**Kick-off: remote-controlled tracked mower with dozer blade and cargo basket**

Contractors who keep embankments, orchards and solar parks want one machine that cuts banks too steep to walk on, clears light snow and carries tools to the job. Our dealers ask for it at a middle price. We plan 300 a year.

What it must do:

- Pass a 1.05 m gate and fit a van bay 1.4 m long and 0.8 m high. Stay under 220 kg empty, for a small trailer.
- Cut at least 500 mm wide, with the height set by radio from 30 to 130 mm or more.
- Mow banks of 35° with the basket empty. Reach 3 km/h on the flat.
- Carry 50 kg on slopes up to 20°, including a 600 x 400 mm crate lying flat. Mean ground pressure when loaded stays below 15 kPa.
- Push snow and loose soil with 1,700 N, over the full width of the tracks. The blade's edge lifts at least 180 mm.
- Work six-hour days far from the mains. Refuelling or swapping energy in the field is acceptable.
- Run its electrical equipment on a 24 V, 1,500 W supply, which suits the dealers' chargers and test gear.
- Stop the tracks and the cutter when the radio link is lost or a button on the machine is pressed. The cutter must stand still within 5 s, and the machine must hold on the slope. Cutter guarding follows ISO 5395.
- Work in rain.

Dealers service it with hand tools, and they want bearings, belts and seals that any trade counter stocks.

We are a steel fabrication shop. There is no money for moulds or press dies.

---

## What the slope, the load and the blade ask

- **Climbing.** At the 220 kg limit, a 35° bank asks 220 x 9.81 x sin 35° = 1,240 N. With 50 kg aboard on 20° it is 906 N.
- **Pushing.** 1,700 N at the blade is the hardest pull on the tracks.
- **Ground.** 270 kg at 15 kPa needs 0.177 m² of track. Two tracks 150 mm wide with 590 mm between idler centres give exactly that.

## Four choices that set the layout

| Question | Chosen | Alternative | Why it loses |
|---|---|---|---|
| Energy | Petrol engine turns cutter and alternator; electric tracks | Battery only | 2.5 kW for six hours is 15 kWh, about 100 kg of lithium cells at 150 Wh/kg |
| | | Hydraulic tracks | Adds pump, tank, valves and hoses, and radio control still needs a 24 V supply |
| Cutter | One 550 mm rotor on the crankshaft | Two smaller rotors | Two more spindles with bearings and a drive, and the circles must overlap |
| Deck lift | Four equal cranks | Deck hinged at the rear | Raising the front of a 672 mm deck by 100 mm tilts it 8.6°, or 82 mm across the cut |
| Basket | Above the engine | Behind the machine | The machine is 1.26 m long already; a 400 mm crate behind it breaks the 1.4 m limit |

The basket's place raises the centre of gravity and covers the engine. Whether the engine can stay covered is not settled: at the highest cut its shroud comes within 27 mm of the floor and 7 mm of the rib under it, so cooling must be tested, or the basket raised. The height must pass a tilt test, empty on 35° and loaded on 20°, or take ballast low on the track beams.

## Tracks that climb and hold

Each track runs in a triangle: two 180 mm idlers and a 140 mm roller below, and the sprocket at 295 mm height. This leaves the gearmotors above the deck.

Ten teeth on a 60 mm pitch move 600 mm a turn. At 100 rpm that is 3.6 km/h.

| Per sprocket, on a 96 mm radius | N m |
|---|---|
| 35° at 220 kg | 59 |
| Blade at 1,700 N | 82 |
| Gearmotor, rated / peak | 64 / 128 |
| Brake, 8 N m x 30 | 240 |

The blade's full push therefore lies in the motor's peak range and suits short pushes only. Gearmotors rated above 82 N m plus track drag must take over, with stronger controllers and more weight, and still reach 3 km/h on the flat. The full push at 100 rpm would take 2 x 82 x 10.47 = 1,717 W, more than the supply gives, so it must go slower.

The sprocket sits 93 mm from the motor flange. Overhung, a peak pull of 128 / 0.096 = 1,333 N would put 124 N m into the side plate. A second bearing in a bolted outer support shares it. The 8 x 7 x 40 key sees 128 / 0.0125 = 10.2 kN on 32 x 3 mm, or 107 MPa.

## A deck that stays level

The cranks are 135 mm long and swing 30° each way, which gives cutting heights of 20 to 150 mm. Deck, engine and cutter weigh about 41 kg and ask 402 N x 0.135 m = 54 N m. Two 2,200 N actuators on at least 51 mm give 224 N m. Their self-locking screws hold the height.

The rotor turns at 3,000 rpm, so its tips run at 0.275 x 314 = 86 m/s. Its knives swing back from an obstacle. With no separate spindle, shocks still reach the crankshaft.

An A-section belt drives the alternator at 3,000 x 100 / 71 = 4,225 rpm. A spring-applied 8 N m flywheel brake and about 2 N m of engine drag stop the cutter: 0.07 kg m² x 314 / 10 N m = 2.2 s.

## The blade and its single actuator

The blade has three folded facets, 930 mm wide, and a strip behind its edge. Its edge travels from 15 mm below ground to 220 mm above; the strip's heel is then at about 213 mm.

Fully down, the tracks' push and the blade's weight ask about 320 N m. The actuator gives 3,000 N x 0.112 m = 336 N m. That is only 5% more, on an estimated weight: the blade must be weighed, or a stronger actuator fitted and the bumper tube checked for it. There is no trip spring, so a hidden stone stops the machine; its blow on arms and actuator must be worked out, or a spring added.

## The basket's path to the frame

Two 30 mm square bearers carry the floor to two hoops of 20 x 20 x 2 tube. The basket's middle lies 50 mm behind the bearers' middle, so each rear hoop lug takes 151 N of a 500 N load. It sits 90 mm from a leg: 13.6 N m on 725 mm³ is 19 MPa, or 47 MPa on a 2.5 g bump. The rims leave an opening of 605 x 693 mm. The rib under the floor is welded on, as a bolt's head would stand 6.6 mm high under the crate.

## Pieces, materials and processes

At 300 a year, without dies, flat steel is laser-cut and folded. Patterns pay only for wheels and sprockets.

| Pieces | Material | Process, and what it asks |
|---|---|---|
| Side plates, cranks, tension and fork lugs, 6.35 mm | S235 | Laser; side plates also folded; bush seats reamed after welding |
| Deck, track beams, front member, 3.04 mm | S235 | Laser and brake; open corners, 3.2 mm inside radius |
| Basket, rear box, covers, 1.52 mm | S235 | Laser and brake |
| Dozer blade, edge strip, blade holder | S355 | Laser; blade folded |
| Rails, bearers, push tube | S235 | Sawn tube; sleeves where bolts clamp bearers |
| Bumper, hoops | S235 | Bent tube with crush sleeves |
| Idlers, rollers | Cast iron | Sand-cast with 2° draft, bearing seats turned |
| Sprockets | Cast steel | Sand-cast teeth, bore and keyway machined |
| Axles, cutter hub | C45 | Turned |
| Knives | 42CrMo4 | Laser, cranked, hardened, ground |

Bought parts include engine, alternator, gearmotors, brakes, actuators, tracks, controllers, 6204 and 6005 sealed bearings, bronze bushes and the belt.

## Supply, stops and cables

The alternator gives 1,500 W, or 54 A at 28 V. Both tracks at rating draw 78 A and everything else up to 15 A. The missing 39 A comes from two 12 Ah batteries in series, for 18 minutes at the very most. On longer pulls, and sooner with the stronger gearmotors, the control board's program, still left out of the model, must slow the tracks until they draw 54 - 15 = 39 A.

The stop button opens the motor contactor, closes the track brakes, and grounds the ignition. Loss of the radio's fail-safe signal does the same through a relay in series.

Main leads are 16 mm². Cables leave the rear box through seven glands; lamp leads run inside the rails. Free bights follow the deck and lid.

## Assembly and service

1. Weld and coat the frame; fit wheels, drives and tracks.
2. Fit the lift, hang the deck from below, then lower alternator and engine onto it.
3. Put the belt on from below, then its cover, hub and cutter.
4. Fit box, lamps, bumper, blade, hoops and basket.

The wheel bearings slide on their axles, as a tight fit on both rings would need a workshop press. The outer ring is at most 0.033 mm too large for its hub and presses on it with about 11 MPa: 11 x π x 47 x 14 x 0.15 = 3,410 N. An M12 screw in the axle's end, with a sleeve on the hub, draws the bearing out at about 8 N m. A new bearing goes in with the same force: a screw in each end of the axle draws a narrower sleeve, set on the bearing's outer ring, towards the first sleeve on the hub's far side. This puller must come with the machine and has yet to be drawn.

A belt change means removing the cutter hub. Major engine work means unbolting the basket. Fuel goes in through a plugged hole in the basket floor, so the load above it must be moved. Petrol spilt there can catch fire on the hot engine: tank and filler must move clear of engine and basket, which costs room. Their place, fuel line and vent have to be worked out.

## Check against the brief

| Target | Verdict |
|---|---|
| Gate 1.05 m | Met: 938 mm over the track-tension lugs |
| 1.4 m long, 0.8 m high | Met: 1.26 m and 727 mm |
| 220 kg | Met by estimate: 172 kg; to be weighed |
| Cut 500 mm, 30 to 130 mm high | Met: 550 mm, 20 to 150 mm |
| 35° empty, 20° with 50 kg | Slope pull met at the estimated mass: 46 and 36 of 64 N m; track drag, grip and tipping to be tested; the engine's maker must confirm lubrication at 35°, or another engine is needed |
| 3 km/h | Met: 3.6 km/h |
| 50 kg and crate | Met: the hoops see 47 of 235 MPa on a bump; the crate lies between the rims and between the bearers' bolt heads, which leave 485 - 18 = 467 mm for its 400; the filler plug under it stands 2 mm high |
| 15 kPa | Met: 222 x 9.81 / 0.177 m² = 12.3 kPa |
| Blade 1,700 N | Missed as a continuous rating; within the motors' peak for short pushes. With 50 kg aboard it needs a grip of 1,700 / (222 x 9.81) = 0.78, to be tested and unlikely on snow; even at 220 + 50 kg it needs 0.64. Question to the buyer: what push on snow is enough? |
| Blade as wide as tracks | Met with no margin; tension lugs stand 4 mm outside |
| Lift 180 mm | Met: about 213 mm |
| Six-hour day | Not yet met: 1.2 l at about 2.1 l/h lasts 34 minutes at full power, and each refill is poured over the hot engine; the tank must move first, and should hold more |
| 24 V, 1,500 W | 24 V met; 1,500 W covers 54 of up to 93 A, so both tracks at full rating last 18 minutes at most |
| Stops, 5 s, hold on the slope | Cutter 2.2 s calculated; brakes give 240 N m against 59 on 35°; both to be tested |
| ISO 5395 | Skirts reach 5 mm and flaps 4 mm below the cut; thrown-object test to come |
| Rain | To be tested |
| Hand tools, stock wear parts | Stock parts met for belt and bearings, which bring their own seals; hand tools met by calculation for the wheel bearings, with 8 N m on a hand-screwed puller, to be tried |
| Middle price | Not costed |

Two more weak spots remain. The raised blade touches a bank steeper than about 26° when driven at it from the flat, so for 35° it must lift higher; until then steeper banks are entered at an angle, which the tilt test must include. The bumper tube reaches about 200 of its 235 MPa if the blade actuator stalls fully raised; its welded lugs need a fatigue sum, or the tube a thicker wall.

## Petrol over a hot engine, and a high load on banks

The tank's new place, the stronger gearmotors with their controllers, the control program and the puller are not yet in the model that follows. They and the tests of tilt, stops and thrown objects hold up its release.

design.py (build123d, millimetres) builds the pieces and their assembly, and ends with product, the parts list, where each made piece names the folder of its shop programs. Its other words: bodies: what moves as one, the first standing still; joins: how the copies of a body hold; joints: a tree, each at 0 in the pose drawn; stops: copies that meet at the end of a range; loops: pins that close a linkage; couples: gears, screws, belts and cables; rolls: how it runs on the floor; cables: drawn only; order: each copy with the way it comes from, and how far; show: about six seconds of the product at work; along: threaded on before the wire is fixed; digs: goes into the ground; carries: the load of its use; yearly: how many are made in a year; spec: the ratings, loads, sizes and flows of such a product; drives: what moves each axis; tools: tool points with their payload. Part 1 of 4:

FILE: design.py
"""Remote-controlled tracked mower with dozer blade and cargo basket.

y runs rearward from the bumper's face. The machine's own left is +x."""
import functools
import math
from collections import namedtuple

from build123d import *

# ---------------------------------------------------------------- stock
THIN, SHEET, PLATE, THICK, BLOCK = 1.52, 3.04, 4.76, 6.35, 9.53  # steel sheet and plate
BEND_R = {THIN: 1.6, SHEET: 3.2, PLATE: 5, THICK: 8}  # inside radius of an air bend
TUBE_WALL, TUBE_R = 2, 3
CLEAR = {3: 3.4, 4: 4.5, 5: 5.5, 6: 6.6, 8: 9, 10: 11, 12: 13}  # bolt holes
UNF = 0.375 * 25.4  # 3/8-24 UNF, the thread in the end of a 7/8 inch mower shaft
PITCH = {3: 0.5, 4: 0.7, 5: 0.8, 6: 1, 8: 1.25, UNF: 25.4 / 24, 10: 1.5, 12: 1.75}
FLANGE_BOLT = {6: (10, 6.6, 14.2, 1.1), 8: (13, 8.1, 18, 1.2), UNF: (14.3, 8.6, 20.6, 1.5), 10: (15, 9.2, 22.3, 1.5), 12: (16, 11.5, 26.6, 1.8)}  # DIN 6921 and IFI 111: flats, head, flange, its edge
HEX_BOLT = {8: (13, 5.3)}  # ISO 4017: flats, head
HEX_NUT = {4: (7, 3.2, 5), 5: (8, 4.7, 6.2), 8: (13, 4, None), 10: (16, 8.4, None)}  # flats, height, height with a nylon ring; M8 is a thin nut
WELD_NUT = {6: (11, 5, 8), 8: (14, 6.5, 10.5), 10: (17, 8, 12.5)}  # DIN 929: flats, height, pilot
SHOULDER = {10: (16, 7, 8, 13), 12: (18, 9, 10, 18)}  # ISO 7379: head, its height, thread, its length
SUNK_HEAD = 2.24  # ISO 10642: head, in diameters
END_WASHER = {6: (24, 4), 8: (30, 4), UNF: (32, 4), 12: (37, 3)}  # on a shaft's end: outside, thickness
BUSH = {10: (16, 22, 3), 12: (18, 24, 3)}  # ISO 2795 flanged bush: outside, flange, its thickness
GLAND = {16: (19, 23, 7, 10), 25: (30, 30, 9, 17)}  # EN 62444: flats, height, thread's length, bore
GLAND_NUT = {16: (25.4, 5), 25: (37, 6)}  # across corners, height
PIN, PIVOT = 10, 12  # shoulder screws
PIN_PLAY, KEY_PLAY, BUSH_GRIP = 0.3, 0.04, 0.04
PACK, HANGER_PACK, AXLE_SHIM = 2, 3, 0.5  # shims, made up to suit where one weldment sits in another
FLOAT = {6: 8, 8: 10}  # bolt holes that let a bearing find its shaft
SLEEVE_D, HOOP_SLEEVE_D = 16, 12  # crush sleeves where a bolt passes through a tube
SIDES = (1, -1)  # left, right

# ---------------------------------------------------------------- tracks and wheels
TRACK_X, TRACK_W, LINKS = 390, 150, 32
CARCASS, LUG_H, HORN_H = 12, 12, 24  # carcass and guide horns
WHEEL_R, ROLLER_R, RIM_W, SPROCKET_RIM = 90, 70, 36, 26  # the wheels run on 7 of rubber each side of the track's pockets
IDLER_YS, ROLLER_Y = (120, 710), 415
IDLER_Z, ROLLER_Z = LUG_H + CARCASS + WHEEL_R, LUG_H + CARCASS + ROLLER_R
DRIVE_Y, DRIVE_Z = 610, 295  # sprocket
HUB_D, HUB_L, WEB, RIM_T, DRAFT = 64, 64, 7, 8, 2  # cast wheels
WINDOWS, WINDOW_D, WINDOW_R = 5, 32, 57
BEARING_OD, WHEEL_SEAT = 47, 46.98  # 6204 and 6005; N7 under a turning outer ring
AXLE_D, AXLE_SEAT, AXLE_COLLAR, WHEEL_BEARING_W, BEARING_GAP = 20, 19.987, 26, 14, 20  # 6204; g6 slides by hand in a standing inner ring
CLIP_GROOVE, CLIP_SLOT, CLIP_T = 49.5, 1.85, 1.75  # DIN 472, 47 x 1.75
AXLE_THREAD, AXLE_TAP = 12, 25
TEETH, TOOTH_H, TOOTH_W, TOOTH_ROOT, TOOTH_TIP = 10, 15, 18, 26, 11
SPROCKET_HUB_D, SPROCKET_HUB_L, SPROCKET_WEB = 52, 48, 8
SHAFT_D, SHAFT_KEY, SHAFT_KEYWAY = 25, (8, 7, 40), 15.8  # DIN 6885 key on the gearmotor's shaft
CUP_D, CUP_L, CUP_PCD, CUP_LIP_D, CUP_BEARING_W = 76, 16, 62, 41, 12  # 6005
MOTOR_NOSE, MOTOR_PCD, MOTOR_L, MOTOR_RATIO = 70, 110, 120, 30
BRAKE_D, BRAKE_L, BRAKE_PCD, BRAKE_BORE, BRAKE_TAP = 103, 49.8, 90, 19, 13
RELEASE_L, RELEASE_AT, RELEASE_ANGLE = 115, 24, 60  # the brake's hand lever points down and back

# ---------------------------------------------------------------- frame
FRAME_X = 297  # inner face of the side plates
SIDE_X = FRAME_X + THICK
RAIL_W, RAIL_H, RAIL_Z, RAIL_END = 30, 60, 320, 530
RAIL_X, RAIL_TOP, RAIL_LOW = FRAME_X - RAIL_W / 2, RAIL_Z + RAIL_H / 2, RAIL_Z - RAIL_H / 2
NOSE_Y, NOSE_END, TAIL_Y = 20, 70, 720  # front member, and the rear member's back
BEAM_W, BEAM_TOP, BEAM_END_R, BEAM_OVER = 100, 160, 40, 10
BEAM_X = TRACK_X + BEAM_W / 2
BEAM_IN = BEAM_W - 2 * SHEET
AXLE_L = BEAM_IN - 2 * AXLE_SHIM
SLOT_IN, SLOT_OUT = 22, 12  # travel of an idler
SKIRT_Y, SKIRT_LAP_X = 255, 364  # lower part of the side plate
GUSSET, GUSSET_YS = 58, (425, 700)
PAD_X, PAD_W, PAD_L, PAD_BOLTS = 421, 22, 170, (-66, 0, 66)
SUPPORT_R, SUPPORT_L, ARCH_W, ARCH_TOP = 46, 160, 64, 228
TENSION_OFF, TENSION_REACH, TENSION_LUG, TENSION_W, TENSION_ROD = 17, 28, 95, 32, 120
BOW_YS, BOW_BOLT_YS = (505, 714), (535, 684)
BUMPER_D, BUMPER_H, BUMPER_HALF, BUMPER_R, BUMPER_SWEEP, BUMPER_TIP = 20, 40, 347, 70, 75, 40
BUMPER_BOLTS = (-257, -212, 212, 257)
LUG_REACH, LUG_R, LUG_BASE, FORK_GAP = 28, 13, 32, 21.2  # forks for the actuators
FORK_X, SHIM = (FORK_GAP + THICK) / 2, 1

# ---------------------------------------------------------------- lamp bar and upright
HOOD_FOOT_X, HOOD_KNEE_X, HOOD_END_X, HOOD_HEEL_X = 118, 164, 288, 274
HOOD_TOP, HOOD_CHIN, HOOD_END_Y = 415, 392, 72
GRILLE_SLOTS, GRILLE_Z, GRILLE_PITCH, GRILLE_H, GRILLE_EDGE = 5, 360, 9, 6, 17
HOOD_BOLT_X, HOOD_BOLT_Y = 102, 46
LAMP_X, LAMP_Y, LAMP_Z, LAMP_SIZE = 212, 46, 377, (96, 34, 40)
UPRIGHT_W, UPRIGHT_Y, UPRIGHT_TOP, UPRIGHT_R = 100, 48, 486, 18
UPRIGHT_BOLT_X, UPRIGHT_BOLT_Z, PLUG_HOLE, STAY_STEP = 34, 468, 16, 500

# ---------------------------------------------------------------- basket
HOOP, HOOP_R, HOOP_TOP, HOOP_YS = 20, 60, 517, (55, 725)
HOOP_X = SIDE_X + THICK + HOOP / 2
HOOP_FEET_Z, HOOP_BOLT_GAP, HOOP_FOOT_L = (RAIL_Z, 388), 28, 54
BASKET_W, BASKET_Y0, BASKET_Y1, BASKET_TOP = 660, 70, 815, 720
BASKET_Y, BASKET_L = (BASKET_Y0 + BASKET_Y1) / 2, BASKET_Y1 - BASKET_Y0
BEARER, BEARER_WALL, BEARER_YS, BASKET_BOLT_X = 30, 1.5, (150, 635), 285
FLOOR_Z = HOOP_TOP + BEARER + THIN
WALL_H = BASKET_TOP - FLOOR_Z
RIM, RIM_BOLT, CORNER_BOLT_H = 26, 16, 76
SLOT_ROWS, SLOT_COLUMNS, SLOT_H, SLOT_PITCH, SLOT_MID = 7, 4, 12, 21, 83
END_SLOT, SIDE_SLOT = (115, 158), (135, 178)  # length, and from column to column
END_FLOOR_BOLTS, SIDE_FLOOR_BOLTS = (-220, 0, 220), (-250, 0, 250)
STAY_BOLT_Z = HOOP_TOP + 14
FLOOR_RIB_Y, FLOOR_RIB_W, FLOOR_RIB_H = 415, 36, 20
FILLER_HOLE = 100  # over the fuel cap

# ---------------------------------------------------------------- deck lift
LIFT_YS, LIFT_SWING = (150, 390), 30
CRANK_ARM, CRANK_DROOP, CRANK_PIN_R, SHAFT_R = 135, 15, 60, 105
CRANK_X, LEVER_X, TIE_AT = 246, 309, (24, 72)
LIFT_TUBE, LIFT_TUBE_WALL, LIFT_TUBE_L = 20, 3, 630
BOSS_D, BOSS_L, LEVER_R, EYE_R = 28, 19, 21, 17
ARM_DY, ARM_DZ = CRANK_ARM * math.cos(math.radians(CRANK_DROOP)), -CRANK_ARM * math.sin(math.radians(CRANK_DROOP))
HANGER_X, HANGER_BASE = CRANK_X + THICK + HANGER_PACK + PIN_PLAY, 70
HANGER_THREAD = 11  # short, so that the screws' tips pass the rails when the deck hangs to one side
BALL_W, ROD_END_L, TIE_ROD_L = 14, 43, 185  # M10 rod ends
TIE_X = CRANK_X - THICK / 2 - 2 - BALL_W / 2
DECK_ACTUATOR, ACTUATOR_Y = (2200, 7, 60, 175), 355  # force, speed, stroke, and length between its pins when fully in
DECK_EYES = (ACTUATOR_Y, RAIL_TOP + LUG_REACH), (LIFT_YS[0], RAIL_Z + CRANK_PIN_R)

# ---------------------------------------------------------------- deck, engine and cutter
CUT_D, CUT_Y, CUT_Z = 550, 375, 80  # cutting height as drawn; it runs from 20 to 150
DECK_W, DECK_L, DECK_H, DECK_LIP = 568, 672, 75, 26
BELT_GAP, SOCKET_HOLE = 16, 26  # a belt passes between the deck and the pulleys' rims
BELT_COVER_XS, BELT_COVER_YS, BELT_COVER_EDGE = (-115, 235), (-95, 187), 15  # about the crankshaft
DECK_Z = CUT_Z + 70
HANGER_H = RAIL_Z + ARM_DZ - DECK_Z
RISER_XS, RISER_YS, RISER_H = (-125, 240), (-115, 187), 35  # about the crankshaft
ENGINE_Z = DECK_Z + RISER_H
FUEL_CAP = (-62, 122)  # about the crankshaft
ENGINE_PCD, ENGINE_FEET, CRANKSHAFT_D, CRANKSHAFT_L = 203, (90, 210, 330), 22.2, 80  # 7/8 inch mower shaft
CRANK_KEY, CRANK_KEYWAY = (4.76, 4.76, 63), 13.4  # 3/16 inch key
BELT_W, BELT_H, BELT_OVER, BELT_CENTRES, BELT_ANGLE = 13, 8, 3.3, 195.2, 32  # section A, 630 inside
ENGINE_PULLEY, ALTERNATOR_PULLEY, PULLEY_W, GROOVE_DEEP, GROOVE_ANGLE = 100, 71, 20, 12, 34  # ISO 4183 groove for section A on small pulleys
PULLEY_Z = ENGINE_Z - 19
ALTERNATOR_SHAFT, ALTERNATOR_KEY, ALTERNATOR_KEYWAY, ALTERNATOR_EAR = 17, (5, 5, 16), 10.8, 66
BELT_SLACK, BELT_TAKE_UP = 20, 12  # the alternator slides in to take a belt, and out to tighten it
HOLDER_W, KNIFE_PIVOT, KNIFE_W, KNIFE_BEVEL, KNIFE_EDGE = 60, 140, 50, 30, 62
KNIFE_DROP, KNIFE_ROOT, KNIFE_RAMP, KNIFE_BEND_R = 15, 34, 25, 10  # the knife is cranked, so that every bolt head runs above the cut
KNIFE_BUSH = (10.2, 16, 5.2)  # bore, outside, length: its bolt clamps it and leaves the knife free
HOLDER_Z = CUT_Z + KNIFE_DROP + KNIFE_BUSH[2]
CUTTER_HUB_D, CUTTER_FLANGE_D, CUTTER_FLANGE_T, HOLDER_BOLT_R = 38, 70, 10, 26
CUTTER_HUB_L = PULLEY_Z - PULLEY_W / 2 - HOLDER_Z - BLOCK
FLAPS, FLAP_PITCH, FLAP_GAP, FLAP_EYE, FLAP_IN, FLAP_ROD_L = 6, 92, 0.6, 8.6, 16, 586
FLAP_L = DECK_Z - FLAP_IN - CUT_Z + 4  # ISO 5395: the guard reaches 3 or more below the cut
FLAP_STOP_H, FLAP_STOP_Z = 20, CUT_Z + 18  # a bar that keeps the rear flaps from swinging in
FLAP_RODS = [(CUT_Y - s * (DECK_L / 2 - FLAP_IN), DECK_Z - FLAP_IN) for s in SIDES]  # front and rear

# ---------------------------------------------------------------- dozer
BLADE_W, BLADE_TOP, BLADE_LIP = 930, (-240, 350), 25
FACETS = ((89, 3), (100, 25), (82, 45))  # length, and lean from the vertical with the blade raised
BLADE_BOLT_X, BLADE_BOLTS, CLEVIS_AT, CLEVIS_GAP = 316, ((0, 39), (2, 44)), 42, 26  # (facet, distance down it)
SHOE_W, SHOE_ENDS, STRIP_W = 64, (12, 64), 55  # a strip backs the blade's edge
DOZER_PIVOT, DOZER_EYE_R, DOZER_BOLTS = (-15, 155), 22, ((297, 210), (380, 210))
CLEVIS_PLATE = (80, 76)
DOZER_ARM_X = SIDE_X - PACK - BUSH[PIVOT][2] - THICK / 2 - PIN_PLAY / 2
PUSH_TUBE, PUSH_TUBE_WALL, PUSH_TUBE_AT = 30, 2.5, (-262, 130)
DOZER_ACTUATOR = (3000, 5, 100, 215)  # force, speed, stroke, and length between its pins when fully in
DOZER_EYES = (-LUG_REACH, RAIL_Z), (-238, 161)  # on the bumper, and on the blade's ribs
DOZER_DOWN, DOZER_UP = 23.4, 18.7  # the actuator's end switches: the edge goes from 15 under the ground to 220 over it

# ---------------------------------------------------------------- cover and rear box
BOX_W, BOX_Y1, BOX_TOP, BOX_LIP, BOX_SLOPE = 560, 897, 460, 28, 60
BOX_FLOOR = RAIL_LOW + THIN
BOX_BOLTS = sorted((s * x, RAIL_Z + up) for s in SIDES for x, up in ((80, 0), (260, 15)))  # the outer pair stands high and close to the box's sides
BOX_WASHER = (8.4, 30, 3)  # bore, outside, thickness: it spreads a bolt's pull over the thin wall
HINGE_XS, HINGE_Y, HINGE_L, HINGE_T, HINGE_H, HINGE_HOLE = (-170, 170), 808, 50, 6, 6.5, 15
GUTTER_W, GUTTER_H = 18, 10  # under the seam between roof and lid
LID_FLANGE, LID_GRIP = 18, 20
COVER_Y0, COVER_BAY_X, COVER_BAY_Y, COVER_LIP = 490, 165, 572, 22
ISOLATOR_X, ISOLATOR_Z, ISOLATOR_D, ISOLATOR_BOLT, COVER_TAB = 235, 426, 40, 35, 62
FAN_Y, FAN_Z, FAN, FAN_T, FAN_HOLES, GUARD_WIRE, FILTER_T = 812, 355, 80, 25, 71.5, 1.6, 5
PORT_Y, PORT_Z, PORT_D = 775, 432, 16  # aerial on the left, charging socket on the right
BATTERY, BATTERY_XS, BATTERY_Y = (98, 151, 95), (99, 197), 812  # 12 V 12 Ah
STRAP_W, STRAP_FOOT, STRAP_BOLT, TRAY_LIP = 30, 24, 14, 16
FOAM_T, FOAM_SQUEEZED, LIP_FOAM_W = 6, 4, 12  # foam holds the batteries on five sides, and takes up their tolerance
DRAINS = ((-262, 880), (-45, 745))
CONTROLLER, CONTROLLER_XS, CONTROLLER_Y, CONTROLLER_HOLE = (62, 104, 40), (-130, -205), 822, 60
CONTACTOR_AT, BREAKER_AT, SWITCHGEAR_HOLE = (-62, 835), (-5, 835), 32
FUSE_AT, FUSE_HOLE = (-5, 762), 24
RECEIVER_AT = (-22, 436)
BOARD, BOARD_AT, BOARD_HOLE_IN, STANDOFF = (180, 90, 1.6), (-140, 405), 5, 8
POWER_ROW, SIGNAL_ROW = -31, 33  # the board's two rows of keyed plugs
POWER_PLUGS = {"supply": -69, "left actuator": -46, "right actuator": -33, "dozer actuator": -12, "contactor": 10, "left brake": 21, "right brake": 32, "left lamp": 44, "right lamp": 55, "engine": 71}
SIGNAL_PLUGS = {"receiver": -68, "lid": -46, "left controller": 14, "right controller": 34, "fan": 54, "charger": 68}
GLANDS, EARTH_GLAND, STARTER_GLAND = ((-250, 374), (-250, 422), (-28, 398), (22, 388), (215, 426)), (70, 426), (36, 430)  # M25, and two M16
STOP_HOLE, GAUGE_X, GAUGE_CUT, SWITCH_X, SWITCH_CUT = 22.3, -70, (45.5, 26.5), -150, (28.5, 22)
LID_SCREW_Z, LID_OPEN = RAIL_LOW + 16, 72

BOTTOM = (Align.CENTER, Align.CENTER, Align.MIN)
TOP = (Align.CENTER, Align.CENTER, Align.MAX)
X, Y, Z = Vector(1, 0, 0), Vector(0, 1, 0), Vector(0, 0, 1)


# ---------------------------------------------------------------- shared shapes
def polar(r, angle):
    return r * math.cos(math.radians(angle)), r * math.sin(math.radians(angle))


def beside(points, gap):
    """The line that runs gap to the left of the line through points."""
    line = [Vector(*p) for p in points]
    normals = [Z.cross(b - a).normalized() for a, b in zip(line, line[1:])]
    mitres = [normals[0], *((a + b) / (1 + a.dot(b)) for a, b in zip(normals, normals[1:])), normals[-1]]
    return [tuple(p + m * gap)[:2] for p, m in zip(line, mitres)]


def folded(points, t, r=None):
    """Section of folded sheet: it lies left of the line through points, with round bends."""
    far, r = beside(points, t), r or BEND_R[t]
    with BuildSketch() as section:
        Polygon(*points, *far[::-1], align=None)
        for a, b, c, d in zip(points, points[1:], points[2:], far[1:]):
            turns_left = (Vector(*b) - Vector(*a)).cross(Vector(*c) - Vector(*b)).Z > 0
            fillet(section.vertices().sort_by_distance((*b, 0))[0], r + t * turns_left)
            fillet(section.vertices().sort_by_distance((*d, 0))[0], r + t * (not turns_left))
    return section.sketch


def zone(t):
    """From the outer face of a square bend to where the sheet is flat."""
    return BEND_R[t] + t


def tangents(a, ra, b, rb):
    """The outer tangent from circle a to circle b, on the right-hand side."""
    a, b = Vector(*a), Vector(*b)
    way = (b - a).normalized()
    lean = (ra - rb) / (b - a).length
    out = way * lean + way.cross(Z) * math.sqrt(1 - lean**2)
    return tuple(a + out * ra)[:2], tuple(b + out * rb)[:2]


def link(a, ra, b, rb):
    """Two round ends joined by their tangents."""
    with BuildSketch() as outline:
        Polygon(*tangents(a, ra, b, rb), *tangents(b, rb, a, ra), align=None)
        for centre, r in ((a, ra), (b, rb)):
            with Locations(centre):
                Circle(r)
    return outline.sketch


def ear(base, reach, r):
    """A lug that stands on the x axis and tapers to a round end."""
    foot, top = tangents((base / 2, 0), 0, (0, reach), r)
    with BuildSketch() as outline:
        Polygon(foot, top, (-top[0], top[1]), (-foot[0], 0), align=None)
        with Locations((0, reach)):
            Circle(r)
    return outline.sketch


def box_section(w, h, wall=TUBE_WALL):
    with BuildSketch() as section:
        RectangleRounded(w, h, TUBE_R)
        RectangleRounded(w - 2 * wall, h - 2 * wall, TUBE_R - wall, mode=Mode.SUBTRACT)
    return section.sketch


def holes(plane, points, d, depth=1000):
    """Drills through both ways from a plane, in the part that is being built."""
    circles = [plane * Pos(*p) * Face(Wire.make_circle(d / 2)) for p in points]
    extrude(circles, amount=depth, both=True, mode=Mode.SUBTRACT)


def window(plane, u0, u1, v0, v1, depth=1000):
    """Cuts a rectangle through both ways from a plane, in the part that is being built."""
    extrude(plane * Pos((u0 + u1) / 2, (v0 + v1) / 2) * Face.make_rect(abs(u1 - u0), abs(v1 - v0)), amount=depth, both=True, mode=Mode.SUBTRACT)


def bolt_circle(centre, pcd, angles):
    return [(centre[0] + polar(pcd / 2, a)[0], centre[1] + polar(pcd / 2, a)[1]) for a in angles]


def on_blade(facet, down, behind=0):
    """(y, z) of a point so far down a facet of the dozer blade, and so far behind its face."""
    y, z = BLADE_TOP
    for k, (length, lean) in enumerate(FACETS[: facet + 1]):
        dz, dy = polar(down if k == facet else length, lean)
        y, z = y - dy, z - dz
    dy, dz = polar(behind, FACETS[facet][1])
    return y + dy, z - dz


def blade_knee(upper, lower):
    """(y, z) where a line so far behind the blade's middle facet meets one so far behind its lowest."""
    along, across = polar(1, FACETS[2][1] - FACETS[1][1])
    return on_blade(2, (lower * along - upper) / across, lower)


def facet_plane(facet, down, behind=0):
    """A plane on the dozer blade that looks forward; its x is the machine's."""
    dy, dz = polar(1, FACETS[facet][1])
    return Plane((0, *on_blade(facet, down, behind)), X, (0, -dy, dz))


QUARTERS = (45, 135, 225, 315)
BRAKE_SCREWS = bolt_circle((0, 0), BRAKE_PCD, (90, 210, 330))
MOTOR_BOLTS = bolt_circle((DRIVE_Y, DRIVE_Z), MOTOR_PCD, QUARTERS)
HOOP_BOLTS = [(y, z + s * HOOP_BOLT_GAP / 2) for y, z in zip(HOOP_YS, HOOP_FEET_Z) for s in SIDES]
ALTERNATOR_AT = polar(BELT_CENTRES, BELT_ANGLE)
ENGINE_BOLTS = bolt_circle((0, 0), ENGINE_PCD, ENGINE_FEET)
ALTERNATOR_BOLTS = bolt_circle(ALTERNATOR_AT, 2 * ALTERNATOR_EAR, (BELT_ANGLE - 90, BELT_ANGLE + 90))
BELT_COVER_BOLTS = [(x, y - s * BELT_COVER_EDGE) for x in (BELT_COVER_XS[0] + BELT_COVER_EDGE, sum(BELT_COVER_XS) / 2, BELT_COVER_XS[1] - BELT_COVER_EDGE) for y, s in zip(BELT_COVER_YS[::-1], SIDES)]
ALTERNATOR_SLIDE = Rot(0, 0, BELT_ANGLE) * Pos(BELT_CENTRES + (BELT_TAKE_UP - BELT_SLACK) / 2, 0)  # the middle of its travel
STRAP_HALF, TRAY_HALF = BATTERY[0] + FOAM_SQUEEZED + THIN, BATTERY[1] / 2 + FOAM_SQUEEZED + THIN
STRAP_BOLTS = [(sum(BATTERY_XS) / 2 + s * (STRAP_HALF + STRAP_BOLT), BATTERY_Y) for s in SIDES]
GEAR_SCREWS = [(x, CONTROLLER_Y + s * CONTROLLER_HOLE) for x in CONTROLLER_XS for s in SIDES] + [(x, y + s * SWITCHGEAR_HOLE) for x, y in (CONTACTOR_AT, BREAKER_AT) for s in SIDES]
GEAR_SCREWS += [(FUSE_AT[0], FUSE_AT[1] + s * FUSE_HOLE) for s in SIDES]
BOARD_HOLES = [(u * (BOARD[0] / 2 - BOARD_HOLE_IN), v * (BOARD[1] / 2 - BOARD_HOLE_IN)) for u in (1, 0, -1) for v in SIDES]
BOARD_POSTS = [(BOARD_AT[0] + u, BOARD_AT[1] + v) for u, v in BOARD_HOLES]
HINGE_SCREWS = {s: [(x + k * HINGE_HOLE, HINGE_Y + s * HINGE_HOLE) for x in HINGE_XS for k in SIDES] for s in SIDES}  # 1 in the lid, -1 in the roof
FAN_SCREWS = bolt_circle((FAN_Y, FAN_Z), FAN_HOLES * math.sqrt(2), QUARTERS)
LID_Y = BOX_Y1 + THIN
PANEL = Plane((0, LID_Y - BOX_SLOPE / 2, BOX_TOP - BOX_SLOPE / 2), X, (0, 1, 1))  # the lid's sloping face
CORNER_X, CORNER_Y = BASKET_W / 2 - THIN - RIM_BOLT, BASKET_L / 2 - RIM_BOLT
FLOOR_BOLTS = [(x, BASKET_Y + s * CORNER_Y) for x in END_FLOOR_BOLTS for s in SIDES] + [(s * CORNER_X, BASKET_Y + y) for y in SIDE_FLOOR_BOLTS for s in SIDES]
FILLER_AT = (FUEL_CAP[0], CUT_Y + FUEL_CAP[1])
BASKET_BOLTS = [(s * BASKET_BOLT_X, y) for s in SIDES for y in BEARER_YS]


# ---------------------------------------------------------------- frame
@functools.cache
def make_left_side_plate():
    ear_y, ear_top = HOOP_YS[1] + 20, HOOP_FEET_Z[1] + 32
    knee = BEAM_TOP + zone(THICK)
    with BuildPart() as plate:
        with BuildSketch(Plane.YZ.offset(FRAME_X)) as outline:
            Polygon((NOSE_Y, RAIL_TOP), (NOSE_Y, RAIL_LOW), (SKIRT_Y - 20, RAIL_LOW), (SKIRT_Y, RAIL_LOW - 20), (SKIRT_Y, knee), (TAIL_Y, knee), (TAIL_Y, RAIL_LOW - 25),
                    (ear_y, RAIL_LOW), (ear_y, ear_top), (ear_y - 42, ear_top), (ear_y - 120, RAIL_TOP + 20), (RAIL_END + 25, RAIL_TOP + 20), (RAIL_END + 5, RAIL_TOP), align=None)
            fillet([v for v in outline.sketch_local.vertices() if v.X > NOSE_Y and v.Y > knee + 1], 8)
        extrude(amount=THICK)
        with BuildSketch(Plane.XZ.offset(-SKIRT_Y)):  # the foot that lies on the track beam
            add(folded([(FRAME_X, knee + 10), (FRAME_X, BEAM_TOP), (SKIRT_LAP_X, BEAM_TOP)], THICK))
        extrude(amount=SKIRT_Y - TAIL_Y)
        holes(Plane.YZ, [(DRIVE_Y, DRIVE_Z)], MOTOR_NOSE + 0.4)
        holes(Plane.YZ, [*MOTOR_BOLTS, *DOZER_BOLTS], CLEAR[8])
        holes(Plane.YZ, [(LIFT_YS[0], RAIL_Z)], PIVOT + PIN_PLAY)
        holes(Plane.YZ, [(LIFT_YS[1], RAIL_Z)], SHOULDER[PIVOT][0] + 2)  # this screw's head lies sunk, clear of the track
        holes(Plane.YZ, HOOP_BOLTS, WELD_NUT[8][2])
    return plate.part


def make_right_side_plate():
    with BuildPart() as plate:
        add(mirror(make_left_side_plate(), Plane.YZ, mode=Mode.PRIVATE))
    return plate.part


def make_front_member():
    with BuildPart() as member:
        with BuildSketch(Plane.YZ):
            add(folded([(NOSE_END, RAIL_TOP), (NOSE_Y, RAIL_TOP), (NOSE_Y, RAIL_LOW), (NOSE_END, RAIL_LOW)], SHEET))
        extrude(amount=FRAME_X, both=True)
        holes(Plane.XZ, [(x, RAIL_Z) for x in BUMPER_BOLTS], WELD_NUT[10][2])
        top = Plane.XY.offset(RAIL_TOP)
        holes(top, [(s * HOOD_BOLT_X, HOOD_BOLT_Y) for s in SIDES], WELD_NUT[8][2], 5)
        holes(top, [(s * LAMP_X, LAMP_Y) for s in SIDES], CLEAR[6], 5)
        holes(Plane.XY.offset(RAIL_LOW), [(s * LAMP_X, LAMP_Y) for s in SIDES], 20, 5)  # a socket passes here
    return member.part


def make_rail():
    with BuildPart() as rail:
        with BuildSketch(Plane.XZ.offset(-NOSE_END)):
            add(box_section(RAIL_W, RAIL_H))
        extrude(amount=NOSE_END - RAIL_END)
        holes(Plane.YZ, [(y, 0) for y in LIFT_YS], PIVOT + 0.2)
    return rail.part


def make_rear_member():
    with BuildPart() as member:
        with BuildSketch(Plane.YZ):
            add(box_section(RAIL_W, RAIL_H))
        extrude(amount=FRAME_X, both=True)
        holes(Plane.XZ, [(x, z - RAIL_Z) for x, z in BOX_BOLTS], SLEEVE_D)
    return member.part


def make_track_beam():
    y0, y1, low = IDLER_YS[0] - BEAM_OVER, IDLER_YS[1] + BEAM_OVER, IDLER_Z - BEAM_END_R
    with BuildPart() as beam:
        with BuildSketch(Plane.XZ.offset(-y0)):
            add(folded([(BEAM_W / 2, low), (BEAM_W / 2, BEAM_TOP), (-BEAM_W / 2, BEAM_TOP), (-BEAM_W / 2, low)], SHEET))
        extrude(amount=y0 - y1)
        nose = (BEAM_TOP - zone(SHEET) - 2 - low) / 2
        with BuildSketch(Plane.YZ.offset(BEAM_IN / 2), Plane.YZ.offset(-BEAM_W / 2)):  # round noses of the cheeks
            with Locations((y0, low + nose), (y1, low + nose)):
                Circle(nose)
        extrude(amount=SHEET)
        with BuildSketch(Plane.YZ):
            for y, inward in zip(IDLER_YS, SIDES):
                with Locations((y + inward * (SLOT_IN - SLOT_OUT) / 2, IDLER_Z)):
                    SlotCenterToCenter(SLOT_IN + SLOT_OUT, CLEAR[AXLE_THREAD])
        extrude(amount=BEAM_W, both=True, mode=Mode.SUBTRACT)
        holes(Plane.YZ, [(ROLLER_Y, ROLLER_Z)], CLEAR[AXLE_THREAD])
        with BuildSketch(Plane.XY.offset(BEAM_TOP)):  # the rims come through the top
            with Locations(*[(0, y) for y in IDLER_YS]):
                SlotOverall(2 * (WHEEL_R + SLOT_IN + 5), RIM_W + 4, rotation=90)
            with Locations((0, ROLLER_Y)):
                SlotOverall(2 * ROLLER_R, RIM_W + 4, rotation=90)
        extrude(amount=-SHEET, mode=Mode.SUBTRACT)
        holes(Plane.XY, [(s * (PAD_X - TRACK_X), DRIVE_Y + y) for s in SIDES for y in PAD_BOLTS], CLEAR[8])
    return beam.part


def make_gusset():
    with BuildPart() as gusset:
        with BuildSketch(Plane.XZ):
            Polygon((10, 0), (GUSSET, 0), (GUSSET, 6), (6, GUSSET), (0, GUSSET), (0, 10), align=None)
        extrude(amount=SHEET / 2, both=True)
    return gusset.part


def make_support_pad():
    with BuildPart() as pad:
        with BuildSketch():
            RectangleRounded(PAD_W, PAD_L, 4)
        extrude(amount=BLOCK)
        holes(Plane.XY, [(0, y) for y in PAD_BOLTS], 8)
    return pad.part


def make_tension_lug():
    with BuildPart() as lug:
        with BuildSketch():
            add(ear(40, TENSION_OFF, 12))
            with Locations((0, TENSION_OFF)):
                Circle(CLEAR[10] / 2, mode=Mode.SUBTRACT)
        extrude(amount=THICK / 2, both=True)
    return lug.part


def make_fork_lug():
    with BuildPart() as lug:
        with BuildSketch(Plane.YZ):
            add(ear(LUG_BASE, LUG_REACH, LUG_R))
            with Locations((0, LUG_REACH)):
                Circle((PIN + PIN_PLAY) / 2, mode=Mode.SUBTRACT)
        extrude(amount=THICK / 2, both=True)
    return lug.part


def make_cover_bow():
    top = BOX_TOP - THIN
    with BuildPart() as bow:
        with BuildSketch(Plane.YZ):
            add(folded([(BOW_YS[1], RAIL_TOP), (BOW_YS[1], top), (BOW_YS[0], top), (BOW_YS[0], RAIL_TOP)], PLATE))
        extrude(amount=RAIL_W / 2 - TUBE_R, both=True)
        holes(Plane.XY, [(0, y) for y in BOW_BOLT_YS], WELD_NUT[6][2])
    return bow.part


BUMPER_KNEE = Vector(BUMPER_HALF, BUMPER_R) + Vector(*polar(BUMPER_R, BUMPER_SWEEP - 90))
BUMPER_END = BUMPER_KNEE + Vector(*polar(BUMPER_TIP, BUMPER_SWEEP))


def make_bumper():
    knee, tip = BUMPER_KNEE, BUMPER_END
    with BuildPart() as bumper:
        with BuildLine() as path:
            Line((-tip.X, tip.Y), (-knee.X, knee.Y))
            RadiusArc((-knee.X, knee.Y), (-BUMPER_HALF, 0), -BUMPER_R)
            Line((-BUMPER_HALF, 0), (BUMPER_HALF, 0))
            RadiusArc((BUMPER_HALF, 0), knee, -BUMPER_R)
            Line(knee, tip)
        with BuildSketch(Plane((-tip.X, tip.Y, 0), Z, (*polar(1, -BUMPER_SWEEP), 0))):
            add(box_section(BUMPER_H, BUMPER_D))
        sweep(path=path.wire())
        holes(Plane.XZ, [(x, 0) for x in BUMPER_BOLTS], SLEEVE_D)
    return bumper.part


def crush_sleeve(d, length, outside=SLEEVE_D):
    with BuildPart() as tube:
        Cylinder(outside / 2, length)
        Cylinder(CLEAR[d] / 2, length, mode=Mode.SUBTRACT)
    return tube.part


def make_bumper_sleeve():
    return crush_sleeve(10, BUMPER_D)


def make_tube_sleeve():
    return crush_sleeve(8, RAIL_W)


# ---------------------------------------------------------------- running gear
def wheel_body(r, hub_d, hub_l, web, windows, rim=RIM_W):
    """A cast hub, web and rim about z, drafted both ways from the middle."""
    slope = math.tan(math.radians(DRAFT))
    half = [(hub_d / 2 - slope * (hub_l - web) / 2, hub_l / 2), (hub_d / 2, web / 2), (r - RIM_T, web / 2), (r - RIM_T + slope * (rim - web) / 2, rim / 2), (r, rim / 2)]
    with BuildPart() as wheel:
        with BuildSketch(Plane.XZ) as section:
            Polygon((0, hub_l / 2), *half, *[(u, -v) for u, v in half[::-1]], (0, -hub_l / 2), align=None)
            fillet([v for v in section.sketch_local.vertices() if abs(abs(v.Y) - web / 2) < 0.01], 3)
        revolve(axis=Axis.Z)
        for way in SIDES if windows else ():
            with Locations(Rot(90 - 90 * way, 0, 0)), PolarLocations(WINDOW_R, WINDOWS):
                Cone(WINDOW_D / 2, WINDOW_D / 2 + slope * rim, rim, align=BOTTOM, mode=Mode.SUBTRACT)
    return wheel.part


def running_wheel(r, windows):
    groove = BEARING_GAP / 2 + WHEEL_BEARING_W + CLIP_SLOT / 2
    with BuildPart() as wheel:
        add(wheel_body(r, HUB_D, HUB_L, WEB, windows))
        Cylinder(WHEEL_SEAT / 2, HUB_L, mode=Mode.SUBTRACT)
        chamfer([e for e in wheel.edges().filter_by(GeomType.CIRCLE) if abs(e.radius - WHEEL_SEAT / 2) < 0.01], 0.8)
        with Locations((0, 0, groove), (0, 0, -groove)):
            Cylinder(CLIP_GROOVE / 2, CLIP_SLOT, mode=Mode.SUBTRACT)
    return wheel.part


def make_idler():
    return running_wheel(WHEEL_R, windows=True)


def make_roller():
    return running_wheel(ROLLER_R, windows=False)


def make_axle():
    with BuildPart() as axle:
        Cylinder(AXLE_SEAT / 2, AXLE_L)
        chamfer(axle.edges().filter_by(GeomType.CIRCLE), 0.8)
        Cylinder(AXLE_COLLAR / 2, BEARING_GAP)
        with Locations(Pos(0, 0, AXLE_L / 2), Pos(0, 0, -AXLE_L / 2) * Rot(180, 0, 0)):
            Cylinder(AXLE_THREAD / 2, AXLE_TAP, align=TOP, mode=Mode.SUBTRACT)
            Cylinder(5.1, AXLE_TAP + 6, align=TOP, mode=Mode.SUBTRACT)
    return axle.part


def sleeve(bore, outside, length):
    with BuildPart() as ring:
        Cylinder(outside / 2, length, align=BOTTOM)
        Cylinder(bore / 2, length, align=BOTTOM, mode=Mode.SUBTRACT)
        chamfer(ring.edges().filter_by(GeomType.CIRCLE), 0.3)
    return ring.part


AXLE_SPACER = (AXLE_D + 0.2, AXLE_COLLAR, (AXLE_L - BEARING_GAP) / 2 - WHEEL_BEARING_W)
SPROCKET_SPACER = (SHAFT_D + 0.2, 31, BEAM_IN / 2 - CUP_BEARING_W - SPROCKET_HUB_L / 2)
BOSS = (BUSH[PIVOT][0], BOSS_D, BOSS_L)


def make_axle_spacer():
    return sleeve(*AXLE_SPACER)


def make_sprocket_spacer():
    return sleeve(*SPROCKET_SPACER)


def make_tensioner():
    with BuildPart() as angle:
        with BuildSketch(Plane.YZ):
            add(folded([(-TENSION_W / 2, 0), (TENSION_REACH, 0), (TENSION_REACH, TENSION_REACH)], PLATE))
        extrude(amount=TENSION_W / 2, both=True)
        holes(Plane.XY, [(0, 0)], CLEAR[AXLE_THREAD])
        holes(Plane.XZ, [(0, TENSION_OFF)], 10)
    return angle.part


def sprocket_teeth():
    with BuildPart() as teeth:
        with BuildSketch():
            Polygon((WHEEL_R - 3, -TOOTH_ROOT / 2), (WHEEL_R + TOOTH_H, -TOOTH_TIP / 2), (WHEEL_R + TOOTH_H, TOOTH_TIP / 2), (WHEEL_R - 3, TOOTH_ROOT / 2), align=None)
        extrude(amount=TOOTH_W / 2, both=True, taper=DRAFT)
    return [Rot(0, 0, 360 / TEETH * k) * teeth.part for k in range(TEETH)]


def keyed_bore(d, key, to, length):
    """Bores and keyways the part that is being built; the keyway points along x."""
    Cylinder((d + 0.02) / 2, 2 * length, mode=Mode.SUBTRACT)
    window(Plane.XY, 0, to, -(key[0] + KEY_PLAY) / 2, (key[0] + KEY_PLAY) / 2, length)


def sprocket_casting(hub_l):
    rim_draft = math.tan(math.radians(DRAFT)) * SPROCKET_RIM / 2
    with BuildPart() as sprocket:
        add(wheel_body(WHEEL_R, SPROCKET_HUB_D, hub_l, SPROCKET_WEB, windows=True, rim=SPROCKET_RIM))
        with BuildSketch(Plane.XZ):  # the rim stays as cast
            Polygon((WHEEL_R, 0), (WHEEL_R - 2 * rim_draft, SPROCKET_RIM), (WHEEL_R + 5, SPROCKET_RIM), (WHEEL_R + 5, -SPROCKET_RIM), (WHEEL_R - 2 * rim_draft, -SPROCKET_RIM), align=None)
        revolve(axis=Axis.Z, mode=Mode.SUBTRACT)
        add(sprocket_teeth())
        roots = [e for e in sprocket.edges() if all(abs(math.hypot(*tuple(e @ u)[:2]) - WHEEL_R) < 0.5 and abs((e @ u).Z) < TOOTH_W / 2 + 0.1 for u in (0, 0.5, 1)) and abs((e @ 0.5).Z) > 1]
        fillet(roots, 2)
    return sprocket.part


def make_sprocket():
    with BuildPart() as sprocket:
        add(sprocket_casting(SPROCKET_HUB_L))
        Cylinder((SHAFT_D + 0.02) / 2, SPROCKET_HUB_L, mode=Mode.SUBTRACT)
        chamfer([e for e in sprocket.edges().filter_by(GeomType.CIRCLE) if abs(e.radius - SHAFT_D / 2) < 0.1], 0.5)
        window(Plane.XY, 0, SHAFT_KEYWAY, -(SHAFT_KEY[0] + KEY_PLAY) / 2, (SHAFT_KEY[0] + KEY_PLAY) / 2)
    return sprocket.part


def make_sprocket_support():
    """Its outer face is x = 0, and the shaft lies at y = 0."""
    foot = BEAM_TOP + BLOCK
    knee = foot + 16
    with BuildPart() as support:
        with BuildSketch(Plane.XZ):
            add(folded([(PAD_X - PAD_W / 2 - BEAM_X, foot), (0, foot), (0, knee)], SHEET))
        extrude(amount=SUPPORT_L / 2, both=True)
        with BuildSketch(Plane.YZ):
            with Locations((0, knee)):
                add(ear(SUPPORT_L, DRIVE_Z - knee, SUPPORT_R))
        extrude(amount=-SHEET)
        with BuildSketch(Plane.YZ):  # the arch runs through the bend
            with Locations((0, foot)):
                SlotOverall(2 * (ARCH_TOP - foot), ARCH_W, rotation=90)
        extrude(amount=-zone(SHEET) - 2, mode=Mode.SUBTRACT)
        holes(Plane.YZ, [(0, DRIVE_Z)], CUP_LIP_D)
        holes(Plane.YZ, bolt_circle((0, DRIVE_Z), CUP_PCD, QUARTERS), FLOAT[6])
        holes(Plane.XY, [(PAD_X - BEAM_X, y) for y in PAD_BOLTS], FLOAT[8])
    return support.part


def make_bearing_cup():
    with BuildPart() as cup:
        Cylinder(CUP_D / 2, CUP_L, align=TOP)
        Cylinder(CUP_LIP_D / 2, CUP_L, align=TOP, mode=Mode.SUBTRACT)
        Cylinder(BEARING_OD / 2, CUP_BEARING_W, align=TOP, mode=Mode.SUBTRACT)
        chamfer(cup.edges().group_by(Axis.Z)[-1], 0.5)
        holes(Plane.XY, bolt_circle((0, 0), CUP_PCD, QUARTERS), 6)
    return cup.part


# ---------------------------------------------------------------- lamp bar and upright
def make_lamp_bar():
    half = [(HOOD_END_X, HOOD_TOP), (HOOD_KNEE_X, HOOD_TOP), (HOOD_FOOT_X, RAIL_TOP + THIN)]
    with BuildPart() as bar:
        with BuildSketch(Plane.XZ.offset(-NOSE_Y - THIN)):
            add(folded(half + [(-x, z) for x, z in half[::-1]], THIN))
        extrude(amount=NOSE_Y + THIN - HOOD_END_Y)
        holes(Plane.XY, [(s * HOOD_BOLT_X, HOOD_BOLT_Y) for s in SIDES], CLEAR[8])
    return bar.part


def make_lamp_face():
    with BuildPart() as face:
        with BuildSketch(Plane.XZ) as outline:
            Polygon((HOOD_FOOT_X, RAIL_TOP), (HOOD_HEEL_X, RAIL_TOP), (HOOD_END_X, HOOD_CHIN), (HOOD_END_X, HOOD_TOP), (HOOD_KNEE_X, HOOD_TOP), align=None)
            fillet(outline.vertices(), 2)
            for k in range(GRILLE_SLOTS):
                z = GRILLE_Z + k * GRILLE_PITCH
                x0 = HOOD_FOOT_X + (HOOD_KNEE_X - HOOD_FOOT_X) * (z - RAIL_TOP) / (HOOD_TOP - RAIL_TOP) + GRILLE_EDGE
                x1 = HOOD_HEEL_X + (HOOD_END_X - HOOD_HEEL_X) * (z - RAIL_TOP) / (HOOD_CHIN - RAIL_TOP) - GRILLE_EDGE
                with Locations(((x0 + x1) / 2, z)):
                    SlotOverall(x1 - x0, GRILLE_H, mode=Mode.SUBTRACT)
        extrude(amount=THIN / 2, both=True)
    return face.part


def make_upright():
    foot = RAIL_TOP + THIN
    with BuildPart() as upright:
        with BuildSketch(Plane.YZ):
            add(folded([(NOSE_Y + 5, foot), (UPRIGHT_Y + SHEET, foot), (UPRIGHT_Y + SHEET, UPRIGHT_TOP)], SHEET))
        extrude(amount=UPRIGHT_W / 2, both=True)
        fillet(upright.edges().filter_by(Axis.Y).group_by(Axis.Z)[-1], UPRIGHT_R)
        holes(Plane.XZ, [(s * UPRIGHT_BOLT_X, UPRIGHT_BOLT_Z) for s in SIDES], CLEAR[8])
        holes(Plane.XZ, [(0, UPRIGHT_BOLT_Z)], PLUG_HOLE)
    return upright.part


def make_basket_stay():
    front, back = UPRIGHT_Y + 2 * SHEET, BASKET_Y0 + THIN + SHEET
    with BuildPart() as stay:
        with BuildSketch(Plane.YZ):
            add(folded([(front, UPRIGHT_BOLT_Z - 16), (front, STAY_STEP - SHEET), (back, STAY_STEP - SHEET), (back, STAY_BOLT_Z + 12)], SHEET))
        extrude(amount=UPRIGHT_W / 2, both=True)
        holes(Plane.XZ, [(0, STAY_BOLT_Z), *[(s * UPRIGHT_BOLT_X, UPRIGHT_BOLT_Z) for s in SIDES]], CLEAR[8])
        holes(Plane.XZ, [(0, UPRIGHT_BOLT_Z)], PLUG_HOLE + 4)
    return stay.part


# ---------------------------------------------------------------- basket
HOOP_LINE = [(HOOP_YS[0], HOOP_FEET_Z[0] - HOOP_FOOT_L / 2), (HOOP_YS[0], HOOP_TOP - HOOP / 2), (HOOP_YS[1], HOOP_TOP - HOOP / 2), (HOOP_YS[1], HOOP_FEET_Z[1] - HOOP_FOOT_L / 2)]


def make_hoop():
    with BuildPart() as hoop:
        with BuildLine(Plane.YZ) as path:
            FilletPolyline(*HOOP_LINE, radius=HOOP_R)
        with BuildSketch(Plane((0, *HOOP_LINE[0]))):
            add(box_section(HOOP, HOOP))
        sweep(path=path.wire())
        holes(Plane.YZ, HOOP_BOLTS, HOOP_SLEEVE_D)
    return hoop.part


def make_hoop_sleeve():
    return crush_sleeve(8, HOOP, HOOP_SLEEVE_D)


def make_hoop_spacer():
    with BuildPart() as spacer:
        with BuildSketch(Plane.YZ):
            RectangleRounded(HOOP + 14, RAIL_H, 4)
        extrude(amount=THICK / 2, both=True)
        holes(Plane.YZ, [(0, s * HOOP_BOLT_GAP / 2) for s in SIDES], CLEAR[10])
    return spacer.part


def make_hoop_lug():
    reach = HOOP_X - HOOP / 2 - BASKET_BOLT_X
    with BuildPart() as lug:
        with BuildSketch():
            add(ear(56, reach, 15))
            with Locations((0, reach)):
                Circle(CLEAR[8] / 2, mode=Mode.SUBTRACT)
        extrude(amount=-PLATE)
    return lug.part


def make_basket_floor():
    w, inset = BASKET_W / 2, zone(THIN) + 1
    with BuildPart() as floor:
        with BuildSketch(Plane.XZ.offset(-BASKET_Y0 - inset)):
            add(folded([(w, HOOP_TOP), (w, FLOOR_Z), (-w, FLOOR_Z), (-w, HOOP_TOP)], THIN))
        extrude(amount=2 * inset - BASKET_L)
        with BuildSketch(Plane.YZ):
            add(folded([(BASKET_Y1, HOOP_TOP), (BASKET_Y1, FLOOR_Z), (BASKET_Y0, FLOOR_Z), (BASKET_Y0, HOOP_TOP)], THIN))
        extrude(amount=w - inset, both=True)
        holes(Plane.XY, FLOOR_BOLTS, CLEAR[6])
        holes(Plane.XY, BASKET_BOLTS, CLEAR[8])
        holes(Plane.XY, [FILLER_AT], FILLER_HOLE)
        holes(Plane.XZ.offset(-BASKET_Y0), [(0, STAY_BOLT_Z)], CLEAR[8], 5)
    return floor.part


def make_floor_rib():
    half, top, inset = BASKET_W / 2 - THIN, FLOOR_Z - THIN, zone(THIN) + 1
    with BuildPart() as rib:
        with BuildSketch(Plane.YZ):
            add(folded([(FLOOR_RIB_W / 2, top - FLOOR_RIB_H), (FLOOR_RIB_W / 2, top), (-FLOOR_RIB_W / 2, top), (-FLOOR_RIB_W / 2, top - FLOOR_RIB_H)], THIN))
        extrude(amount=half - inset, both=True)
        with BuildSketch(Plane.XZ):  # tabs that are welded to the floor's skirts
            add(folded([(half, STAY_BOLT_Z - 9), (half, top), (-half, top), (-half, STAY_BOLT_Z - 9)], THIN))
        extrude(amount=FLOOR_RIB_W / 2 - inset, both=True)
    return rib.part


BEARER_L = BASKET_W - 2 * zone(THIN) - 2


def make_bearer():
    with BuildPart() as bearer:
        with BuildSketch(Plane.YZ):
            add(box_section(BEARER, BEARER, BEARER_WALL))
        extrude(amount=BEARER_L / 2, both=True)
        holes(Plane.XY, [(s * BASKET_BOLT_X, 0) for s in SIDES], SLEEVE_D)
    return bearer.part


def slot_field(length, pitch):
    with BuildSketch() as slots:
        with Locations((0, SLOT_MID)), GridLocations(pitch, SLOT_PITCH, SLOT_COLUMNS, SLOT_ROWS):
            SlotOverall(length, SLOT_H)
    return slots.sketch


def make_end_wall():
    """Its outer face is y = 0, and it stands on z = 0."""
    w, inset = BASKET_W / 2, zone(THIN) + 1
    with BuildPart() as wall:
        with BuildSketch(Plane.YZ):
            add(folded([(RIM, WALL_H), (0, WALL_H), (0, 0), (RIM, 0)], THIN))
        extrude(amount=w - inset, both=True)
        for s in SIDES:  # room for the side walls' feet
            window(Plane.XZ, s * (w - RIM - 3), s * w, -1, inset)
        with BuildSketch(Plane.XY.offset(inset)):  # ears that lap the side walls
            add(folded([(-w, RIM), (-w, 0), (w, 0), (w, RIM)], THIN))
        extrude(amount=WALL_H - 2 * inset)
        extrude(Plane.XZ * slot_field(*END_SLOT), amount=THIN, both=True, mode=Mode.SUBTRACT)
        holes(Plane.XY, [(x, RIM_BOLT) for x in END_FLOOR_BOLTS], CLEAR[6], 5)
        holes(Plane.XY.offset(WALL_H), [(s * CORNER_X, RIM_BOLT) for s in SIDES], CLEAR[6], 5)
        holes(Plane.YZ, [(RIM_BOLT, CORNER_BOLT_H)], CLEAR[6])
    return wall.part

def make_side_wall():
    """Its outer face is y = 0, and it stands on z = 0."""
    top = WALL_H - THIN
    with BuildPart() as wall:
        with BuildSketch(Plane.YZ):
            add(folded([(RIM, top), (0, top), (0, 0), (RIM, 0)], THIN))
        extrude(amount=BASKET_L / 2 - zone(THIN) - 0.5, both=True)
        extrude(Plane.XZ * slot_field(*SIDE_SLOT), amount=THIN, both=True, mode=Mode.SUBTRACT)
        holes(Plane.XY, [(x, RIM_BOLT) for x in SIDE_FLOOR_BOLTS], CLEAR[6], 5)
        holes(Plane.XY.offset(top), [(s * CORNER_Y, RIM_BOLT) for s in SIDES], CLEAR[6], 5)
        holes(Plane.XZ, [(s * CORNER_Y, CORNER_BOLT_H) for s in SIDES], CLEAR[6], 5)
    return wall.part


# ---------------------------------------------------------------- deck lift
def make_lift_lever():
    with BuildPart() as lever:
        with BuildSketch(Plane.YZ):
            add(link((0, 0), LEVER_R, (0, SHAFT_R), EYE_R))
        extrude(amount=THICK / 2, both=True)
        holes(Plane.YZ, [(0, 0)], PIVOT + PIN_PLAY)
        holes(Plane.YZ, [(0, CRANK_PIN_R)], PIN + PIN_PLAY)
        holes(Plane.YZ, [(0, SHAFT_R)], LIFT_TUBE + PIN_PLAY)
    return lever.part


def bell_crank(*ends):
    with BuildPart() as crank:
        with BuildSketch(Plane.YZ) as outline:
            for end in (*ends, TIE_AT, (ARM_DY, ARM_DZ)):
                add(link((0, 0), LEVER_R + 2, end, EYE_R))
            fillet(outline.sketch_local.vertices().sort_by_distance((LEVER_R + 6, LEVER_R - 4, 0))[0], 10)
        extrude(amount=THICK / 2, both=True)
        holes(Plane.YZ, [(0, 0)], BOSS_D + PIN_PLAY)
        holes(Plane.YZ, [TIE_AT], PIN + PIN_PLAY)
        holes(Plane.YZ, [(ARM_DY, ARM_DZ)], BUSH[PIN][0])
    return crank.part


def make_front_crank():
    with BuildPart() as crank:
        add(bell_crank((0, SHAFT_R)))
        holes(Plane.YZ, [(0, SHAFT_R)], LIFT_TUBE + PIN_PLAY)
        holes(Plane.YZ, [(0, CRANK_PIN_R)], SHOULDER[PIN][2])
    return crank.part


def make_rear_crank():
    return bell_crank()


def make_crank_boss():
    return sleeve(*BOSS)


def make_cross_shaft():
    with BuildPart() as shaft:
        with BuildSketch(Plane.YZ):
            Circle(LIFT_TUBE / 2)
            Circle(LIFT_TUBE / 2 - LIFT_TUBE_WALL, mode=Mode.SUBTRACT)
        extrude(amount=LIFT_TUBE_L / 2, both=True)
    return shaft.part


# ---------------------------------------------------------------- deck and cutter
def make_deck():
    """The crankshaft passes through the origin, in the deck's top face."""
    w, l, inset = DECK_W / 2, DECK_L / 2, zone(SHEET) + 1.5
    with BuildPart() as deck:
        with BuildSketch(Plane.XZ):
            add(folded([(w, -DECK_H), (w, 0), (-w, 0), (-w, -DECK_H)], SHEET))
        extrude(amount=l - inset, both=True)
        chamfer(deck.edges().filter_by(Axis.X).group_by(Axis.Z)[0], 4)
        with BuildSketch(Plane.YZ):
            add(folded([(l, -DECK_LIP), (l, 0), (-l, 0), (-l, -DECK_LIP)], SHEET))
        extrude(amount=w - inset, both=True)
        with BuildSketch():  # the belt goes on from below, and a socket reaches the alternator's bolts
            add(link((0, 0), ENGINE_PULLEY / 2 + BELT_OVER + BELT_GAP, ALTERNATOR_AT, ALTERNATOR_PULLEY / 2 + BELT_OVER + BELT_GAP))
            with Locations(ALTERNATOR_SLIDE):
                RectangleRounded(BELT_SLACK + BELT_TAKE_UP + SOCKET_HOLE, 2 * ALTERNATOR_EAR + SOCKET_HOLE, SOCKET_HOLE / 2)
        extrude(amount=-SHEET, mode=Mode.SUBTRACT)
        holes(Plane.XY, ENGINE_BOLTS, SOCKET_HOLE)
        holes(Plane.XY, BELT_COVER_BOLTS, WELD_NUT[6][2])
        holes(Plane.YZ, [(y - CUT_Y, z - DECK_Z) for y, z in FLAP_RODS], CLEAR[8])
    return deck.part


def make_belt_cover():
    """It shuts the cutting chamber off from the belt."""
    (x0, x1), (y0, y1) = BELT_COVER_XS, BELT_COVER_YS
    with BuildPart() as cover:
        with BuildSketch(), Locations(((x0 + x1) / 2, (y0 + y1) / 2)):
            RectangleRounded(x1 - x0, y1 - y0, BELT_COVER_EDGE)
        extrude(amount=-THIN)
        holes(Plane.XY, [(0, 0)], CUTTER_HUB_D + 3)
        holes(Plane.XY, BELT_COVER_BOLTS, FLOAT[6])
    return cover.part


def make_riser():
    (x0, x1), (y0, y1), inset = RISER_XS, RISER_YS, zone(SHEET) + 1.5
    with BuildPart() as riser:
        with BuildSketch(Plane.YZ.offset(x0 + inset)):
            add(folded([(y1, 0), (y1, RISER_H), (y0, RISER_H), (y0, 0)], SHEET))
        extrude(amount=x1 - x0 - 2 * inset)
        with BuildSketch(Plane.XZ.offset(-y0 - inset)):
            add(folded([(x1, 0), (x1, RISER_H), (x0, RISER_H), (x0, 0)], SHEET))
        extrude(amount=y0 - y1 + 2 * inset)
        holes(Plane.XY, [(0, 0)], ENGINE_PULLEY + 12)
        holes(Plane.XY, ENGINE_BOLTS, CLEAR[8])
        with BuildSketch(), Locations(ALTERNATOR_SLIDE):
            SlotCenterToCenter(BELT_SLACK + BELT_TAKE_UP, ALTERNATOR_PULLEY + 11)
            with GridLocations(0, 2 * ALTERNATOR_EAR, 1, 2):
                SlotCenterToCenter(BELT_SLACK + BELT_TAKE_UP, CLEAR[8])
        extrude(amount=RISER_H, mode=Mode.SUBTRACT)
    return riser.part


def make_deck_hanger():
    with BuildPart() as hanger:
        with BuildSketch(Plane.YZ):
            add(ear(HANGER_BASE, HANGER_H, EYE_R))
        extrude(amount=THICK / 2, both=True)
        holes(Plane.YZ, [(0, HANGER_H)], SHOULDER[PIN][2])
    return hanger.part


def make_guard_flap():
    inner, outer = FLAP_EYE / 2, FLAP_EYE / 2 + THIN
    with BuildPart() as flap:
        with BuildSketch(Plane.YZ):  # three quarters of a curl, and the leaf in front of the rod
            Circle(outer)
            Circle(inner, mode=Mode.SUBTRACT)
            Rectangle(outer, outer, align=(Align.MAX, Align.MAX), mode=Mode.SUBTRACT)
            with Locations((-outer, 0)):
                Rectangle(THIN, FLAP_L, align=(Align.MIN, Align.MAX))
        extrude(amount=(FLAP_PITCH - FLAP_GAP) / 2, both=True)
        fillet(flap.edges().filter_by(Axis.Y).group_by(Axis.Z)[0], 3)
    return flap.part


def make_flap_stop():
    with BuildPart() as bar:
        with BuildSketch(Plane.XZ):
            Rectangle(DECK_W - 2 * SHEET, FLAP_STOP_H)
        extrude(amount=PLATE)
    return bar.part


def groove_flanks(pitch_d):
    """(radius, half width) of a section A groove at its rim and at its floor."""
    rim = pitch_d / 2 + BELT_OVER
    return (rim, BELT_W / 2), (rim - GROOVE_DEEP, BELT_W / 2 - GROOVE_DEEP * math.tan(math.radians(GROOVE_ANGLE / 2)))


def pulley(pitch_d, bore, key, keyway):
    (rim, mouth), (root, floor) = groove_flanks(pitch_d)
    half = [(0, PULLEY_W / 2), (rim - 0.5, PULLEY_W / 2), (rim, PULLEY_W / 2 - 0.5), (rim, mouth), (root, floor)]
    with BuildPart() as wheel:
        with BuildSketch(Plane.XZ):
            Polygon(*half, *[(u, -v) for u, v in half[::-1]], align=None)
        revolve(axis=Axis.Z)
        keyed_bore(bore, key, keyway, PULLEY_W)
    return wheel.part


def make_engine_pulley():
    return pulley(ENGINE_PULLEY, CRANKSHAFT_D, CRANK_KEY, CRANK_KEYWAY)


def make_alternator_pulley():
    return pulley(ALTERNATOR_PULLEY, ALTERNATOR_SHAFT, ALTERNATOR_KEY, ALTERNATOR_KEYWAY)


def make_cutter_hub():
    with BuildPart() as hub:
        Cylinder(CUTTER_FLANGE_D / 2, CUTTER_FLANGE_T, align=BOTTOM)
        Cylinder(CUTTER_HUB_D / 2, CUTTER_HUB_L, align=BOTTOM)
        fillet(hub.edges().filter_by(GeomType.CIRCLE).group_by(Axis.Z)[1].sort_by(SortBy.RADIUS)[0], 3)
        chamfer(hub.edges().group_by(Axis.Z)[-1], 1)
        keyed_bore(CRANKSHAFT_D, CRANK_KEY, CRANK_KEYWAY, CUTTER_HUB_L)
        holes(Plane.XY, [(0, s * HOLDER_BOLT_R) for s in SIDES], 8, CUTTER_FLANGE_T)
    return hub.part
